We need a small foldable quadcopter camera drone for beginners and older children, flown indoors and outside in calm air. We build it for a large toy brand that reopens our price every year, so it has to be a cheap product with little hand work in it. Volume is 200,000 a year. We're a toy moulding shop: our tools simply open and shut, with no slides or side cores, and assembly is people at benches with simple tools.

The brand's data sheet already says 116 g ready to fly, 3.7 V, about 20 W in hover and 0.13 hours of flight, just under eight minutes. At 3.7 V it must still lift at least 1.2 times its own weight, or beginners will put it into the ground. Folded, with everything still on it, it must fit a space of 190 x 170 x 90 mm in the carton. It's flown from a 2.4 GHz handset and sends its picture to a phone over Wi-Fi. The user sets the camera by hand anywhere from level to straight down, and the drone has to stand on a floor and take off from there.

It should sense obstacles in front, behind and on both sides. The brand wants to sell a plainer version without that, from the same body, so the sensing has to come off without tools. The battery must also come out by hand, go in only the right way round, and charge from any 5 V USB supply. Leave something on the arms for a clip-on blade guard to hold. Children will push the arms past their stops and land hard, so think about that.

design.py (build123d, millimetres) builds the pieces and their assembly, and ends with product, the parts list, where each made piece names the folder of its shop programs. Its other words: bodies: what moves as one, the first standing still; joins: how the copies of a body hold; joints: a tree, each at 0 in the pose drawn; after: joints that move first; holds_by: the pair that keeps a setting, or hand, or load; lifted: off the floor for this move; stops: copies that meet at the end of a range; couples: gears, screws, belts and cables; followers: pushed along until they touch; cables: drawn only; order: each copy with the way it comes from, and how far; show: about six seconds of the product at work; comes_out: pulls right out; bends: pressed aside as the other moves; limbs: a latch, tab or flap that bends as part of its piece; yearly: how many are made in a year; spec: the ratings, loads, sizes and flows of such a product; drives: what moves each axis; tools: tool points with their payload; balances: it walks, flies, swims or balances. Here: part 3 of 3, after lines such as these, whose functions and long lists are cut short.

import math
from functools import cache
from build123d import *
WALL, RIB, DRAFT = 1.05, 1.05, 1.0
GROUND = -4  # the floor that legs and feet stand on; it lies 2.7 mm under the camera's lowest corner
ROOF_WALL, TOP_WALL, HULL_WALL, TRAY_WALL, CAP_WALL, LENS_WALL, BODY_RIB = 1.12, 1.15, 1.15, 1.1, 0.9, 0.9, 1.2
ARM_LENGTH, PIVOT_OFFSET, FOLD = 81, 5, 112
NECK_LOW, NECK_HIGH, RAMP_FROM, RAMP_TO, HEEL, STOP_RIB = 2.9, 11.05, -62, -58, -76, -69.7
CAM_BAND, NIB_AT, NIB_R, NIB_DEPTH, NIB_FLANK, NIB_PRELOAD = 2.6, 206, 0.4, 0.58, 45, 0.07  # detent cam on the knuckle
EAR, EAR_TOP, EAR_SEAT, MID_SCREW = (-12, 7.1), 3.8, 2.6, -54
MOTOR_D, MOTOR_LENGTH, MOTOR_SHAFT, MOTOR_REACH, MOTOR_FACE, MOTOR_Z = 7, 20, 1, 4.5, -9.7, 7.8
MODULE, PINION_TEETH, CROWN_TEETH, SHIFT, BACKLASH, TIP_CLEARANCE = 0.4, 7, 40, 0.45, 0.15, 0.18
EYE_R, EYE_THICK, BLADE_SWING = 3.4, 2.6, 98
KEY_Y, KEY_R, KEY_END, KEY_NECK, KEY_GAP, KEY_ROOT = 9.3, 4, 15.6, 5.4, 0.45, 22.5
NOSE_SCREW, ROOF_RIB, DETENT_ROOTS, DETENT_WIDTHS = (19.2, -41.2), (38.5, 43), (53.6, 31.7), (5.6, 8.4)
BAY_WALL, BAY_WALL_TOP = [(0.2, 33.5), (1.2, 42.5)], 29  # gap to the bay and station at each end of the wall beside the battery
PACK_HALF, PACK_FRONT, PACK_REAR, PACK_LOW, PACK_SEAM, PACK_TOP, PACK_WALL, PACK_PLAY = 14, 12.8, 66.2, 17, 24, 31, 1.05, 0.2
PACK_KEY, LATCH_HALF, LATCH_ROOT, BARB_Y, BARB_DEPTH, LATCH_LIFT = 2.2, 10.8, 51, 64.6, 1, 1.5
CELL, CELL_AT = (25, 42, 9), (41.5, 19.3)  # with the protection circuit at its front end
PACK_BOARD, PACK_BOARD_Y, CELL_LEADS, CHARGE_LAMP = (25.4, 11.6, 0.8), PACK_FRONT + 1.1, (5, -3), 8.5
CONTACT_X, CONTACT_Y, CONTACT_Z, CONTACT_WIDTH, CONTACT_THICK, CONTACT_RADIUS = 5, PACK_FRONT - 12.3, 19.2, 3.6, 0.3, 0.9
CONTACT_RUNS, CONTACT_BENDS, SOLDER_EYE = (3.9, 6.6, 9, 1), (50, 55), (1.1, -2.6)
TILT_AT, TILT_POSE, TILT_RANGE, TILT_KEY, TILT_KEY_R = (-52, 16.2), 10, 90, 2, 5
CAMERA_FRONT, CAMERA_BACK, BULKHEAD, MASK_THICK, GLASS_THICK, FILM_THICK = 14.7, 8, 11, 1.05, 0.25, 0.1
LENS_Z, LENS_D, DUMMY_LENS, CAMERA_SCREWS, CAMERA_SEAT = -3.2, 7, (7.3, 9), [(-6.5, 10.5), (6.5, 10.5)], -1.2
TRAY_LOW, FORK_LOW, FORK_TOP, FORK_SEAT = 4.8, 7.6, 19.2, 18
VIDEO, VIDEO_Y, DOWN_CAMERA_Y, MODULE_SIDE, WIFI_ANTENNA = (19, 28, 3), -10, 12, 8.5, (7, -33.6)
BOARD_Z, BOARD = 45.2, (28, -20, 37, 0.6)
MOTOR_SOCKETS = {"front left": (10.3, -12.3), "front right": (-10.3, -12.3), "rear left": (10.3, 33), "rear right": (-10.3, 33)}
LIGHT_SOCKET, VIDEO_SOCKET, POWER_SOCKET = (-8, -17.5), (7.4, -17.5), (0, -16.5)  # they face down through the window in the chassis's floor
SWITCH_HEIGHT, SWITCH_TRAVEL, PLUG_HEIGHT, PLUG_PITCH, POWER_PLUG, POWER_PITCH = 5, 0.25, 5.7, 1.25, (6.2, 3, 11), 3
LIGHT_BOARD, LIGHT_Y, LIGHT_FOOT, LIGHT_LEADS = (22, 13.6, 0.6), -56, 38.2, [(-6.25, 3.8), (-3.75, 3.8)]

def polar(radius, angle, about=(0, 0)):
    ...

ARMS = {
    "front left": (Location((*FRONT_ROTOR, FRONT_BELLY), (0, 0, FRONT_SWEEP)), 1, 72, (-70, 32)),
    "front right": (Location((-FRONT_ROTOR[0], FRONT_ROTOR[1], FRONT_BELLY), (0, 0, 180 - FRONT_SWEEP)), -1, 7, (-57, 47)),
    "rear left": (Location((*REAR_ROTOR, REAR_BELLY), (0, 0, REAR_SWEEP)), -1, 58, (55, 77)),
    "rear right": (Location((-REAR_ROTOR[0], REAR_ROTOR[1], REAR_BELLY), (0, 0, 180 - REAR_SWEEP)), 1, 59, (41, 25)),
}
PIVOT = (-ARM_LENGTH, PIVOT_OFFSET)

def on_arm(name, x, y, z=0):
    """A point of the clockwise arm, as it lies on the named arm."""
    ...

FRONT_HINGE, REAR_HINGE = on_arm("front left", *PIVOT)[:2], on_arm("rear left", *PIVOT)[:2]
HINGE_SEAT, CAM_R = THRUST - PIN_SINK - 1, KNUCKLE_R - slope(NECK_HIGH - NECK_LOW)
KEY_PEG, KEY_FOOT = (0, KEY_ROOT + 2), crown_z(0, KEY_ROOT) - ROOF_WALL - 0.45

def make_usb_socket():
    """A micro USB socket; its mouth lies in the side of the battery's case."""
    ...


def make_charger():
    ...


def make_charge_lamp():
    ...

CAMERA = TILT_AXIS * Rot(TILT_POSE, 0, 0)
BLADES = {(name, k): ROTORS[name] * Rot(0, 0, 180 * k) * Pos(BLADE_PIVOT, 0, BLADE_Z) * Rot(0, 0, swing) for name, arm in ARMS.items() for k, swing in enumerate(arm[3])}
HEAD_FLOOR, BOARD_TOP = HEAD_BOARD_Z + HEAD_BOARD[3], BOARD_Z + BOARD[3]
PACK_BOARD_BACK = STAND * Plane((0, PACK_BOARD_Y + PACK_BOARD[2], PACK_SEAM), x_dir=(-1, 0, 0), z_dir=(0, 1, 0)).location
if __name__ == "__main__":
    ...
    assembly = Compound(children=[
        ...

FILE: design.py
        PACK_BOARD_BACK * Pos(2.95 - PACK_HALF, 0, 0) * make_usb_socket(),  # USB socket-1
        PACK_BOARD_BACK * make_charger(),  # Charger-1
        PACK_BOARD_BACK * Pos(CHARGE_LAMP, 3.7, 0) * make_charge_lamp(),  # Charge lamp-1
    ])


# ---------------------------------------------------------------- product

UP, DOWN, AFT = [0, 0, 1], [0, 0, -1], [0, 1, 0]
BLUE_GREY, GUNMETAL, BLACK, SILVER = "#4d5761 paint", "#4a4d57 paint", "#1f1f20 plastic", "#c8cacd paint"
MOTOR_NAME = "coreless brushed motor 720, 3.7 V 7 W, 19000 rpm per volt, 0.5 ohm, knurled 1 mm shaft"
SWITCH_NAME = "tactile switch 4.5 x 4.5 x 5, operating force 3.5 N, 12 V 50 mA"
# Before an arm folds, its hub is turned 32 degrees outward and both blades are laid back along it.
STOW = {name: ((place.orientation.Z - hand * 32 - angle + 180) % 360 - 180, (-hand * 97 - swings[0], hand * 40 - swings[1])) for name, (place, hand, angle, swings) in ARMS.items()}


def copies(name, *numbers):
    return [f"{name}-{n}" for n in numbers]


def put(names, way=None, travel=15):
    return {"put": [names] if isinstance(names, str) else names, **({"from": list(way), "travel": travel} if way else {})}


def made(name, material, finish, **more):
    return {name: {"folder": name.lower().replace(" ", "_"), "material": material, "finish": finish, **more}}


def way_of(place, *way):
    return list((place * Pos(*way)).position - place.position)


bodies, joins, joints, stops, couples, drives, followers, limbs, cables, arm_groups, rotor_groups = {"frame": ["Chassis-1"]}, [], [], [], [], [], [], [], [], [], []
for n, (name, (place, hand, angle, swings)) in enumerate(ARMS.items(), 1):
    front, left, same = name.startswith("front"), 1 if name.endswith("left") else -1, [other for other in ARMS if ARMS[other][1] == hand].index(name)
    turn = "CW" if hand == 1 else "CCW"
    arm_shell, blades = f"Arm shell {turn}-{same + 1}", copies(f"Blade {turn}", 2 * same + 1, 2 * same + 2)
    arm_cover, pod_ring, pod_screw, motor_can, motor_shaft, motor_pinion, crown_gear, rotor_shaft, rotor_hub, hub_plate, hub_screw = (
        f"{piece}-{n}" for piece in ("Arm cover", "Pod ring", "Pod screw", "Motor can", "Motor shaft", "Pinion", "Crown gear", "Rotor shaft", "Hub", "Hub plate", "Hub screw"))
    bushes, arm_screws, pivot_screws, legs = copies("Bush", 2 * n - 1, 2 * n), copies("Arm screw", 3 * n - 2, 3 * n - 1, 3 * n), copies("Pivot screw", 2 * n - 1, 2 * n), copies("Leg", n) * front
    outward = way_of(place, 1, 0, 0)
    bodies[f"{name} arm"] = [arm_shell, arm_cover, pod_ring, pod_screw, motor_can, *bushes, *arm_screws, *legs]
    bodies[f"{name} motor"] = [motor_shaft, motor_pinion]
    bodies[f"{name} rotor"] = [rotor_shaft, crown_gear, rotor_hub, hub_plate, hub_screw, *pivot_screws]
    joins += [[bushes[0], arm_shell, "press"], [bushes[1], arm_cover, "press"], [pod_ring, arm_shell, "glue"], [motor_pinion, motor_shaft, "press"],
              [crown_gear, rotor_shaft, "press"], [rotor_hub, rotor_shaft, "press"], [motor_can, arm_shell, "glue"],
              *[[one_leg, arm_cover, "glue"] for one_leg in legs]]
    stowed = {}
    for other in ([name, name.replace("front", "rear")] if front else [name]):
        stowed.update({f"{other} rotor": STOW[other][0], **{f"{other} blade {k + 1}": swing for k, swing in enumerate(STOW[other][1])}})
    joints += [
        {"name": f"{name} fold", "type": "hinge", "on": "frame", "moves": f"{name} arm", "at": on_arm(name, *PIVOT, NECK_LOW), "axis": [0, 0, hand], "range": [0, FOLD],
         "holds_by": ["Top shell-1", arm_shell], "after": {**stowed, **({name.replace("front", "rear") + " fold": FOLD} if front else {})}, "lifted": True},
        {"name": f"{name} rotor", "type": "hinge", "on": f"{name} arm", "moves": f"{name} rotor", "at": on_arm(name, 0, 0, MOTOR_Z), "axis": UP},
        {"name": f"{name} motor", "type": "hinge", "on": f"{name} arm", "moves": f"{name} motor", "at": on_arm(name, MOTOR_FACE, 0, MOTOR_Z), "axis": outward}]
    stops += [{"joint": f"{name} fold", "at": 0, "between": [arm_shell, "Chassis-1"]}, {"joint": f"{name} fold", "at": FOLD, "between": [arm_shell, "Top shell-1" if front else "Chassis-1"]}]
    for k, swing in enumerate(swings):
        bodies[f"{name} blade {k + 1}"] = [blades[k]]
        # a blade swings freely, and is flung out straight when the rotor turns
        joints.append({"name": f"{name} blade {k + 1}", "type": "hinge", "on": f"{name} rotor", "moves": f"{name} blade {k + 1}", "at": tuple(BLADES[name, k].position), "axis": UP,
                       "range": [-BLADE_SWING - swing, BLADE_SWING - swing], "holds_by": "load"})
    couples.append({"follows": f"{name} motor", "drive": f"{name} rotor", "ratio": CROWN_TEETH / PINION_TEETH, "between": [motor_pinion, crown_gear]})
    # At 7700 rpm a rotor lifts 0.5 N on 4.5 mN m and 1.9 A; hover takes 6200 rpm, 2.9 mN m and 1.25 A, of which 0.8 W heats the motor.
    # With 60 mohm in the supply and 70 in each branch, the four lift 1.75 times the weight on a full cell, 1.45 at 3.7 V and 1.2 at 3.3 V.
    # The peak is what the current limit of 3.6 A gives through gears of 90 %.
    drives.append({"joint": f"{name} rotor", "by": [motor_can, motor_shaft], "rated": 0.0045, "peak": 0.009, "speed": 46000})
    # the detent tab bends inboard as the knuckle turns
    x, y, belly = on_arm(name, *polar(CAM_R + 0.6, NIB_AT, PIVOT))
    tip, root, half = belly + NECK_HIGH - CAM_BAND - 0.3, DETENT_ROOTS[not front] - 0.6, DETENT_WIDTHS[not front] / 2 + 0.6
    limbs.append({"name": f"{name} detent", "of": "Top shell-1", "box": [[x - 1.7, y - half, tip], [x + 1.7, y + half, root]], "at": [x, y, root], "axis": [0, left, 0],
                  "range": [0, 4.3 if front else 3.25]})
    followers.append({"joint": f"{name} detent", "between": [f"{name} detent", arm_shell], "toward": -1})
    # the leads lie round the hinge tube when the arm is open, and go slack as it folds; the rear ones rise behind the bay's wall; every plug has red in its +x cavity
    for k, colour in enumerate(("red", "blue")):
        z, (sx, sy), (hx, hy), cavity = 3.45 + 0.95 * k, MOTOR_SOCKETS[name], FRONT_HINGE if front else REAR_HINGE, (0.5 - k) * PLUG_PITCH
        in_arm = [(MOTOR_FACE - MOTOR_LENGTH, 1.2 - 2.4 * k, MOTOR_Z), (-34, 1.4 - 1.9 * k, MOTOR_Z), (-43, 3, 6.6 + k), (MID_SCREW, 3.1, 6 + k), (-63, 2.6 - k, 5.4),
                  (STOP_RIB, 1.45 - 0.9 * k, 4.5), (-74.2, 2.1 - 0.9 * k, 4.5 + 0.3 * k), *[(*polar(4.3, a, PIVOT), z) for a in (-14, 15, 45, 80)]]
        level, lane = belly + z + 0.5, 1.1 * k
        in_body = [(*on_arm(name.replace("right", "left"), *polar(r, a, PIVOT))[:2], level) for r, a in ((4.3, 115), (4.3, 150), (4.6, 180), (6.2, 200 if front else 185))]
        in_body += ([(14.2, hy + 1.4, level - 1.4), (12.6 - lane / 2, hy + 3.6, 35.2 + lane), (abs(sx) + left * cavity, sy - 1.2, 35.6 + lane / 2)] if front else
                    [(17.3, hy - 6.2, level + 2.8), (17.5, 38.6 + lane, 22), (16.8, 36.2 + lane, BAY_WALL_TOP + 0.8), (13, 33.8 + lane, 34.4)])
        cables.append({"d": 0.85, "finish": f"{colour} plastic", "through": [*[[f"{name} arm", on_arm(name, *p)] for p in in_arm], *[["frame", [left * p[0], p[1], p[2]]] for p in in_body],
                                                                           ["frame", [sx + cavity, sy, BOARD_Z - PLUG_HEIGHT], UP]]})
    arm_groups += [
        {"group": f"{name} motor", "steps": [put([motor_can, motor_shaft]), put(motor_pinion, outward, 6)]},
        {"group": f"{name} gear", "steps": [put(rotor_shaft), put(crown_gear, DOWN)]},
        {"group": f"{name} cover", "steps": [put(arm_cover), put(bushes[1], UP), *[put(one_leg, DOWN) for one_leg in legs]]},
        {"group": f"{name} arm", "steps": [put(arm_shell), put(bushes[0], DOWN, 20), put(pod_ring, UP), put(f"@{name} gear", DOWN, 25), put(f"@{name} motor", DOWN, 20),
                                           put(f"@{name} cover", DOWN), put([*arm_screws, pod_screw], DOWN)]}]
    rotor_groups += [{"group": f"{name} rotor", "steps": [put(rotor_hub), put(blades, UP), put(hub_plate, UP), put([hub_screw, *pivot_screws], UP)]}, put(f"@{name} rotor", UP)]

bodies["camera"] = ["Camera front-1", "Camera back-1", "Camera screw-1", "Camera screw-2", "Camera face-1", "Lens cover-1", "Film strip-1", "Pull tab-1", "Camera module-1", "Friction ring-1"]
ON_BATTERY_BOARD = ["USB socket-1", "Charger-1", "Charge lamp-1"]
bodies["battery"] = ["Battery case-1", "Battery lid-1", "Cell-1", "Cell pad-1", "Battery board-1", *ON_BATTERY_BOARD]
bodies["plunger"] = ["Switch plunger-1"]
ON_FLIGHT_BOARD = ["Head socket-1", "Switch body-1", *copies("Motor connector", 1, 2, 3, 4), "Light connector-1", "Video connector-1", "Power connector-1", "Radio antenna-1"]
LOOKING = way_of(CAMERA, 0, -1, 0)
BEHIND = [-v for v in LOOKING]


def lead(d, colour, *points, body="frame"):
    return {"d": d, "finish": f"{colour} plastic", "through": [[body, list(p)] if len(p) == 3 else [p[0], list(p[1])] for p in points]}


def in_camera(x, y, z):
    return "camera", tuple((CAMERA * Pos(x, y, z)).position)


# Supply: one lithium polymer cell, 3.7 V (3.0 to 4.2), 5.4 A in hover, 8 A at full throttle and 15 A for a moment. It reaches the flight board
#   through its own protection circuit, the pads of the battery board, two leaf contacts and the 20 AWG power leads. Pulling the battery cuts everything.
#   The charger on the battery board takes 0.4 A from 5 V USB. In flight the controller lands the drone at 3.3 V.
# VBAT, 3.7 V, 15 A peak: the light board (45 mA) on a MOSFET, and four like motors, each on a low-side MOSFET with a 3 A freewheel diode, a 20 mohm
#   shunt and its own pair of 26 AWG leads through the hinge. The board turns the polarity round for one diagonal, so any motor works in any arm.
#   The controller reads each shunt, holds the motor to 3.6 A, and stops all four when one takes over two thirds of the stall current
#   that belongs to its duty for 0.3 s (a blocked rotor).
# AUX, 3.7 V, 0.4 A, switched from VBAT: the video module (two leads, and two more for the serial link), and through the seven-pin plug
#   the head's receiver and its emitters (40 mA each, in turn).
# +3V0, 3.0 V, 60 mA, from the regulator: controller, gyro, barometer and radio.
# The power key, held for 2 s, wakes the controller, or puts it to sleep with motors, lights and AUX off. Each camera has its own cable to the video module.
# Power, light and video plugs are pushed in through the window in the chassis's floor when the body is closed; the video lead's loop lets the tray lie beside it.
for k, side in enumerate((1, -1)):
    colour, (x, y), pin, cavity = ("red", "black")[k], LIGHT_SOCKET, side * POWER_PITCH / 2, side * PLUG_PITCH / 2
    cables.append(lead(1.4, colour, (side * CONTACT_X, CONTACT_Y + SOLDER_EYE[1], CONTACT_Z + CONTACT_THICK), (side * CONTACT_X, CONTACT_Y - 2.8, 24.5),
                       (side * 4.2, -5.8, 28.5), (side * 3, -9.6, 25.5), (side * 2, -13.4, 24), (pin, POWER_SOCKET[1], 28.5), (pin, POWER_SOCKET[1], BOARD_Z - POWER_PLUG[2])))
    cables.append(lead(1.2, colour, (side * CELL_LEADS[0], CELL_AT[0] - CELL[1] / 2, 23), (side * CELL_LEADS[0], PACK_FRONT + 5.2, 22),
                       (side * CELL_LEADS[0], PACK_BOARD_Y + PACK_BOARD[2], PACK_SEAM + CELL_LEADS[1]), body="battery"))
    cables.append(lead(0.7, colour, (LIGHT_LEADS[1 - k][0], LIGHT_Y, LIGHT_FOOT + LIGHT_LEADS[0][1]), (side * 1.25 - 5, -50, 42), (cavity - 6, -32, 39.5),
                       (cavity - 7, -26, 30), (cavity + x, -22, 24), (cavity + x, y, 29), (cavity + x, y, 35), (cavity + x, y, BOARD_Z - PLUG_HEIGHT)))
cables += [
    *[lead(0.7, colour, (x, VIDEO_Y + VIDEO[1] / 2 - 3, TRAY_LOW + 4), (x, VIDEO_Y + 9, 11.5), (x + 1, VIDEO_Y + 2, 13), (x + 3, -18, 14.5), (x + 5, -25, 19), (x + 6.5, -23, 23.5),
           (x + 8, -16, 21), (x + 8.5, -10, 23), (x + 8, -12, 28.5), (x + VIDEO_SOCKET[0], VIDEO_SOCKET[1] + 0.5, 33), (x + VIDEO_SOCKET[0], VIDEO_SOCKET[1], BOARD_Z - PLUG_HEIGHT))
      for x, colour in zip((-1.8, -0.6, 0.6, 1.8), ("white", "yellow", "black", "red"))],
    lead(0.9, "black", in_camera(0, LENS_WALL - BULKHEAD + 3.4, LENS_Z), in_camera(-3, -2, -1), in_camera(-10, 0, 0), in_camera(-21, 0, 0), (-24.6, TILT_AT[0] + 0.8, 16),
         (-25, -48, 15), (-23.1, -43.5, 14), (-23, -39.5, 13.5), (-20, -36.6, 13), (-12, -34.5, 12), (-2, -29, 10), (0, VIDEO_Y - VIDEO[1] / 2 + 0.5, 8.2)),
    lead(0.3, "#c8842a", (0, DOWN_CAMERA_Y - 2, TRAY_LOW + 5.1), (0, DOWN_CAMERA_Y - 4, 11.2), (0, 5.5, 10.4), (0, VIDEO_Y + VIDEO[1] / 2 - 1.5, 8.8)),
    lead(0.8, "grey", (7, VIDEO_Y - 12, TRAY_LOW + 2.6), (7, -24.5, 10), (7, -29, 11.2), (7, -31.5, 10.6), (*WIFI_ANTENNA, FORK_LOW + TRAY_WALL + 0.2)),
]

straight = {f"{name} blade {k + 1}": -swing for name, arm in ARMS.items() for k, swing in enumerate(arm[3])}
stowed = {f"{name} blade {k + 1}": swing for name in ARMS for k, swing in enumerate(STOW[name][1])}
spun = lambda turns, park=0: {f"{name} rotor": -arm[1] * 360 * turns + park * STOW[name][0] for name, arm in ARMS.items()}
folds = lambda where, angle: {f"{name} fold": angle for name in ARMS if name.startswith(where)}

product = {
    "name": "Folding camera quadcopter",
    "yearly": 200000,
    "pieces": {
        **made("Top shell", "ABS", BLUE_GREY), **made("Chassis", "ABS", BLUE_GREY), **made("Nose band", "ABS", SILVER), **made("Light window", "PC", "#2b2b2c plastic"),
        **made("Nose panel", "ABS", "#0e0e0f plastic"), **made("Power key", "ABS", BLUE_GREY),
        **made("Arm shell CW", "ABS", BLACK), **made("Arm shell CCW", "ABS", BLACK), **made("Arm cover", "ABS", BLACK),
        **made("Barometer pad", "foam", "black foam"),
        **made("Leg", "TPU", BLACK), **made("Pod ring", "ABS", SILVER), **made("Bush", "sintered bronze", "bronze"), **made("Pinion", "PA6", "white plastic"),
        **made("Crown gear", "acetal (POM)", "white plastic"), **made("Rotor shaft", "stainless steel 420", "stainless steel"), **made("Hub", "PA6", BLACK), **made("Hub plate", "ABS", BLACK),
        **made("Blade CW", "PP", "#29292a plastic"), **made("Blade CCW", "PP", "#29292a plastic"), **made("Camera tray", "ABS", GUNMETAL), **made("Fork cap", "ABS", GUNMETAL),
        **made("Camera front", "ABS", "#55565c paint"), **made("Camera back", "ABS", "#55565c paint"), **made("Camera face", "ABS", BLACK), **made("Lens cover", "PET", "clear"),
        **made("Film strip", "PET", "clear", flexible=True), **made("Pull tab", "PET", "#0c6b55 plastic", flexible=True),
        **made("Head base", "ABS", BLACK), **made("Head lid", "ABS", BLACK),
        **made("Battery case", "ABS", BLUE_GREY), **made("Battery lid", "ABS", BLUE_GREY), **made("Cell pad", "foam", "black foam"), **made("Contact", "phosphor bronze", "nickel", flexible=True),
        **made("Flight board", "FR4", "blue"), **made("Head board", "FR4", "green"), **made("Light board", "FR4", "green"), **made("Battery board", "FR4", "green"),
        "Motor can": {"bought": MOTOR_NAME, "finish": "nickel", "material": "steel", "grams": 3.2},
        "Motor shaft": {"bought": MOTOR_NAME, "finish": "stainless steel", "material": "steel", "grams": 0.1},
        "Cell": {"bought": "lithium polymer pouch cell 902540, 3.7 V 800 mAh 25C, with its own protection circuit, which reads a thermistor on the pouch", "finish": "aluminium", "material": "lithium polymer", "grams": 20},
        "USB socket": {"bought": "micro USB socket, 5 V 1 A", "finish": "nickel", "material": "steel", "grams": 0.4},
        "Charger": {"bought": "linear charger for one lithium cell, SOP-8, 4.2 V, set to 0.4 A", "finish": "#15151a plastic", "material": "epoxy", "grams": 0.08},
        "Charge lamp": {"bought": "right-angle red LED, 2 V 5 mA", "finish": "#8a1f1f plastic", "material": "epoxy", "grams": 0.03},
        "Camera module": {"bought": "720p camera module 8.5 x 8.5 with lens, 2.8 V 0.2 W", "finish": "#15151a plastic", "material": "plastic", "grams": 0.4},
        "Video module": {"bought": "Wi-Fi video module for two cameras, 3.7 V 1 W", "finish": "#1d4f8a plastic", "material": "FR4", "grams": 2},
        "Video antenna": {"bought": "self-adhesive strip antenna 24 x 5, 2.4 GHz, with coaxial lead", "finish": "black plastic", "material": "FR4", "grams": 0.1},
        "Radio antenna": {"bought": "wire antenna 2.4 GHz, 30 mm", "finish": "white plastic", "material": "copper", "grams": 0.03},
        "Emitter": {"bought": "infrared LED 3 mm 940 nm in a sleeve, 1.3 V 50 mA", "finish": "#0a0a0c plastic", "material": "epoxy", "grams": 0.12},
        "Receiver": {"bought": "infrared receiver 38 kHz with dome lens, 3 V 1 mA", "finish": "#0a0a0c plastic", "material": "epoxy", "grams": 0.2},
        "Head plug": {"bought": "pin header 1 x 7, 2 mm pitch, long pins, 1 A", "finish": "brass", "material": "PA6 with brass pins", "grams": 0.25},
        "Head socket": {"bought": "raised socket strip 1 x 7, 2 mm pitch, 1 A", "finish": "black plastic", "material": "PA6", "grams": 0.4},
        "Switch body": {"bought": SWITCH_NAME, "finish": "stainless steel", "material": "PA6", "grams": 0.1},
        "Switch plunger": {"bought": SWITCH_NAME, "finish": "black plastic", "material": "PA6", "grams": 0.02},
        "Motor connector": {"bought": "Micro-Lock Plus plug and socket, 2 ways, 1.25 mm pitch, 3.6 A", "finish": "black plastic", "material": "PA6", "grams": 0.15},
        "Light connector": {"bought": "PicoBlade plug and socket, 2 ways, 1.25 mm pitch, 2.5 A", "finish": "white plastic", "material": "PA6", "grams": 0.08},
        "Video connector": {"bought": "PicoBlade plug and socket, 4 ways, 1.25 mm pitch, 1 A", "finish": "white plastic", "material": "PA6", "grams": 0.12},
        "Power connector": {"bought": "BT2.0 plug and upright socket, 2 ways, 9 A steady and 15 A peak", "finish": "white plastic", "material": "PA6", "grams": 0.4},
        "Friction ring": {"bought": "ORING 5x1.5"},
        "Body screw": {"bought": "TAPPING 1.7x5"},
        "Fork screw": {"bought": "TAPPING 1.4x5"},
        **{name: {"bought": "TAPPING 1.4x4"} for name in ("Arm screw", "Pod screw", "Tray screw", "Camera screw", "Head screw", "Board screw", "Contact screw")},
        "Hub screw": {"bought": "TAPPING 1.2x4"},
        "Pivot screw": {"bought": "TAPPING 1.2x4", "finish": "blackened steel"},
    },
    "bodies": bodies,
    "joins": [
        *joins,
        ["Nose panel-1", "Top shell-1", "glue"], ["Power key-1", "Top shell-1", "glue"], ["Light window-1", "Nose band-1", "glue"], ["Barometer pad-1", "Flight board-1", "glue"],
        ["Radio antenna-1", "Top shell-1", "glue"],
        ["Head base-1", "Top shell-1", "press"],  # a push fit on crush ribs, which a hand pulls off again
        ["Lens cover-1", "Camera front-1", "glue"], ["Camera face-1", "Lens cover-1", "glue"], ["Pull tab-1", "Film strip-1", "glue"],
        ["Film strip-1", "Camera face-1", "glue"],  # the film only clings, and is peeled off before the first flight
        ["Camera module-1", "Camera front-1", "glue"], ["Camera module-2", "Camera tray-1", "glue"], ["Video module-1", "Camera tray-1", "glue"], ["Video antenna-1", "Camera tray-1", "glue"],
        ["Battery lid-1", "Battery case-1", "weld"],  # ultrasonic; the ridge that melts is left out of the rim
        ["Cell pad-1", "Cell-1", "glue"], ["Cell-1", "Battery case-1", "glue"],
        *[[part, "Flight board-1", "solder"] for part in ON_FLIGHT_BOARD],
        *[[part, "Battery board-1", "solder"] for part in ON_BATTERY_BOARD],
        *[[part, "Head board-1", "solder"] for part in (*copies("Emitter", 1, 2, 3, 4), "Receiver-1", "Head plug-1")],
    ],
    "joints": [
        *joints,
        {"name": "camera tilt", "type": "hinge", "on": "frame", "moves": "camera", "at": [0, *TILT_AT], "axis": [1, 0, 0], "range": [-TILT_POSE, TILT_RANGE - TILT_POSE],
         "holds_by": ["Friction ring-1", "Camera tray-1"], "lifted": True},
        {"name": "battery", "type": "slide", "on": "frame", "moves": "battery", "at": [0, PACK_REAR, PACK_SEAM], "axis": AFT, "range": [0, 56], "comes_out": True,
         "after": {"battery latch": 5.5}, "holds_by": ["battery latch", "Chassis-1"]},
        {"name": "switch", "type": "slide", "on": "frame", "moves": "plunger", "at": [0, KEY_Y, BOARD_TOP + SWITCH_HEIGHT], "axis": DOWN, "range": [0, SWITCH_TRAVEL]},
    ],
    "limbs": [
        *limbs,
        {"name": "battery latch", "of": "Battery case-1", "box": [[-LATCH_HALF - 0.5, LATCH_ROOT, PACK_LOW - 1.5], [LATCH_HALF + 0.5, PACK_REAR + 2, PACK_SEAM - 0.5]],
         "at": [0, LATCH_ROOT, PACK_LOW + PACK_WALL / 2], "axis": [1, 0, 0], "range": [0, 5.5]},
        {"name": "power key", "of": "Power key-1", "box": [[-KEY_R - 1, KEY_Y - KEY_R - 1, 50], [KEY_R + 1, KEY_ROOT, 58]],
         "at": [0, KEY_ROOT, KEY_FOOT - RIB / 2], "axis": [1, 0, 0], "range": [0, 1.1]},
    ],
    "followers": [*followers, {"joint": "switch", "between": ["Switch plunger-1", "power key"], "toward": -1}],
    "stops": [*stops, {"joint": "camera tilt", "at": -TILT_POSE, "between": ["Camera front-1", "Fork cap-1"]},
              {"joint": "camera tilt", "at": TILT_RANGE - TILT_POSE, "between": ["Camera front-1", "Camera tray-1"]}, {"joint": "battery", "at": 0, "between": ["Battery case-1", "Chassis-1"]}],
    "couples": couples,
    "drives": drives,
    "bends": [[leaf, "Battery board-1"] for leaf in copies("Contact", 1, 2)],
    "balances": True,
    "tools": [{"on": "Camera front-1", "at": in_camera(0, -CAMERA_FRONT, LENS_Z)[1], "payload_kg": 0}],
    "cables": cables,
    "order": [
        *arm_groups,
        {"group": "flight board", "steps": [put("Flight board-1"), put(["Head socket-1", "Barometer pad-1"], UP), put(["Switch body-1", "Switch plunger-1"], UP), put(ON_FLIGHT_BOARD[2:-1], DOWN),
                                            put("Radio antenna-1", DOWN)]},
        {"group": "band", "steps": [put("Nose band-1"), put("Light window-1", UP)]},
        {"group": "chassis", "steps": [put("Chassis-1"), put(copies("Contact", 1, 2), UP, 30), put(copies("Contact screw", 1, 2), UP, 30), put("Light board-1", UP)]},
        {"group": "camera", "steps": [put("Camera front-1"), put("Camera module-1", BEHIND), put("Camera back-1", BEHIND), put(copies("Camera screw", 1, 2), BEHIND),
                                      *[put(part, LOOKING) for part in ("Lens cover-1", "Camera face-1", "Film strip-1", "Pull tab-1")], put("Friction ring-1", [1, 0, 0])]},
        {"group": "carrier", "steps": [put("Camera tray-1"), put(["Video module-1", "Camera module-2", "Video antenna-1"], UP), put("@camera", UP, 30),
                                       put("Fork cap-1", UP, 30), put(copies("Fork screw", 1, 2, 3, 4), UP)]},
        {"group": "head board", "steps": [put("Head board-1"), put([*copies("Emitter", 1, 2, 3, 4), "Receiver-1"], UP), put("Head plug-1", DOWN)]},
        {"group": "head", "steps": [put("Head base-1"), put("@head board", UP, 25), put("Head lid-1", UP), put(copies("Head screw", 1, 2), DOWN)]},
        {"group": "battery board", "steps": [put("Battery board-1"), put(ON_BATTERY_BOARD, AFT)]},
        {"group": "battery", "steps": [put("Battery case-1"), put("@battery board", UP), put("Cell-1", UP), put("Cell pad-1", UP), put("Battery lid-1", UP)]},
        put("Top shell-1"), put("Nose panel-1", UP), put("Power key-1", DOWN), put("@band", DOWN), put("@flight board", DOWN, 40), put(copies("Board screw", 1, 2, 3), DOWN, 40),
        *[put(f"@{name} arm", DOWN, 30) for name in ARMS], put("@chassis", DOWN, 45), put(copies("Body screw", *range(1, 7)), DOWN),
        put("@carrier", DOWN, 25), put(copies("Tray screw", 1, 2, 3, 4), DOWN), *rotor_groups, put("@head", UP), put("@battery", AFT, 58),
    ],
    "show": [
        {"move": {"power key": 1.1}, "seconds": 0.2},
        {"move": {"power key": 0}, "light": True, "seconds": 0.2},
        {"move": {**straight, **spun(1)}, "seconds": 0.7},
        {"move": {**spun(5), "camera tilt": 60}, "seconds": 1.2, "steady": True},
        {"move": {**spun(9), "camera tilt": 0}, "seconds": 1.2, "steady": True},
        {"move": spun(10, 1), "seconds": 0.5},
        {"move": stowed, "seconds": 0.4},
        {"move": folds("rear", FOLD), "seconds": 0.7},
        {"move": folds("front", FOLD), "seconds": 0.7},
        {"move": folds("front", 0), "seconds": 0.5},
        {"move": folds("rear", 0), "seconds": 0.5},
    ],
    "spec": {"grams": 116, "volts": 3.7, "watts": 20, "run_hours": 0.13},
}


def raised(point):
    x, y, z = point
    return [x, y, z - GROUND]


# Joints, limbs, the lens and the leads are given where the pieces are drawn, and rise with them.
for item in (*product["joints"], *product["limbs"], *product["tools"]):
    item["at"] = raised(item["at"])
for item in product["limbs"]:
    item["box"] = [raised(corner) for corner in item["box"]]
for item in product["cables"]:
    item["through"] = [[body, raised(point), *way] for body, point, *way in item["through"]]
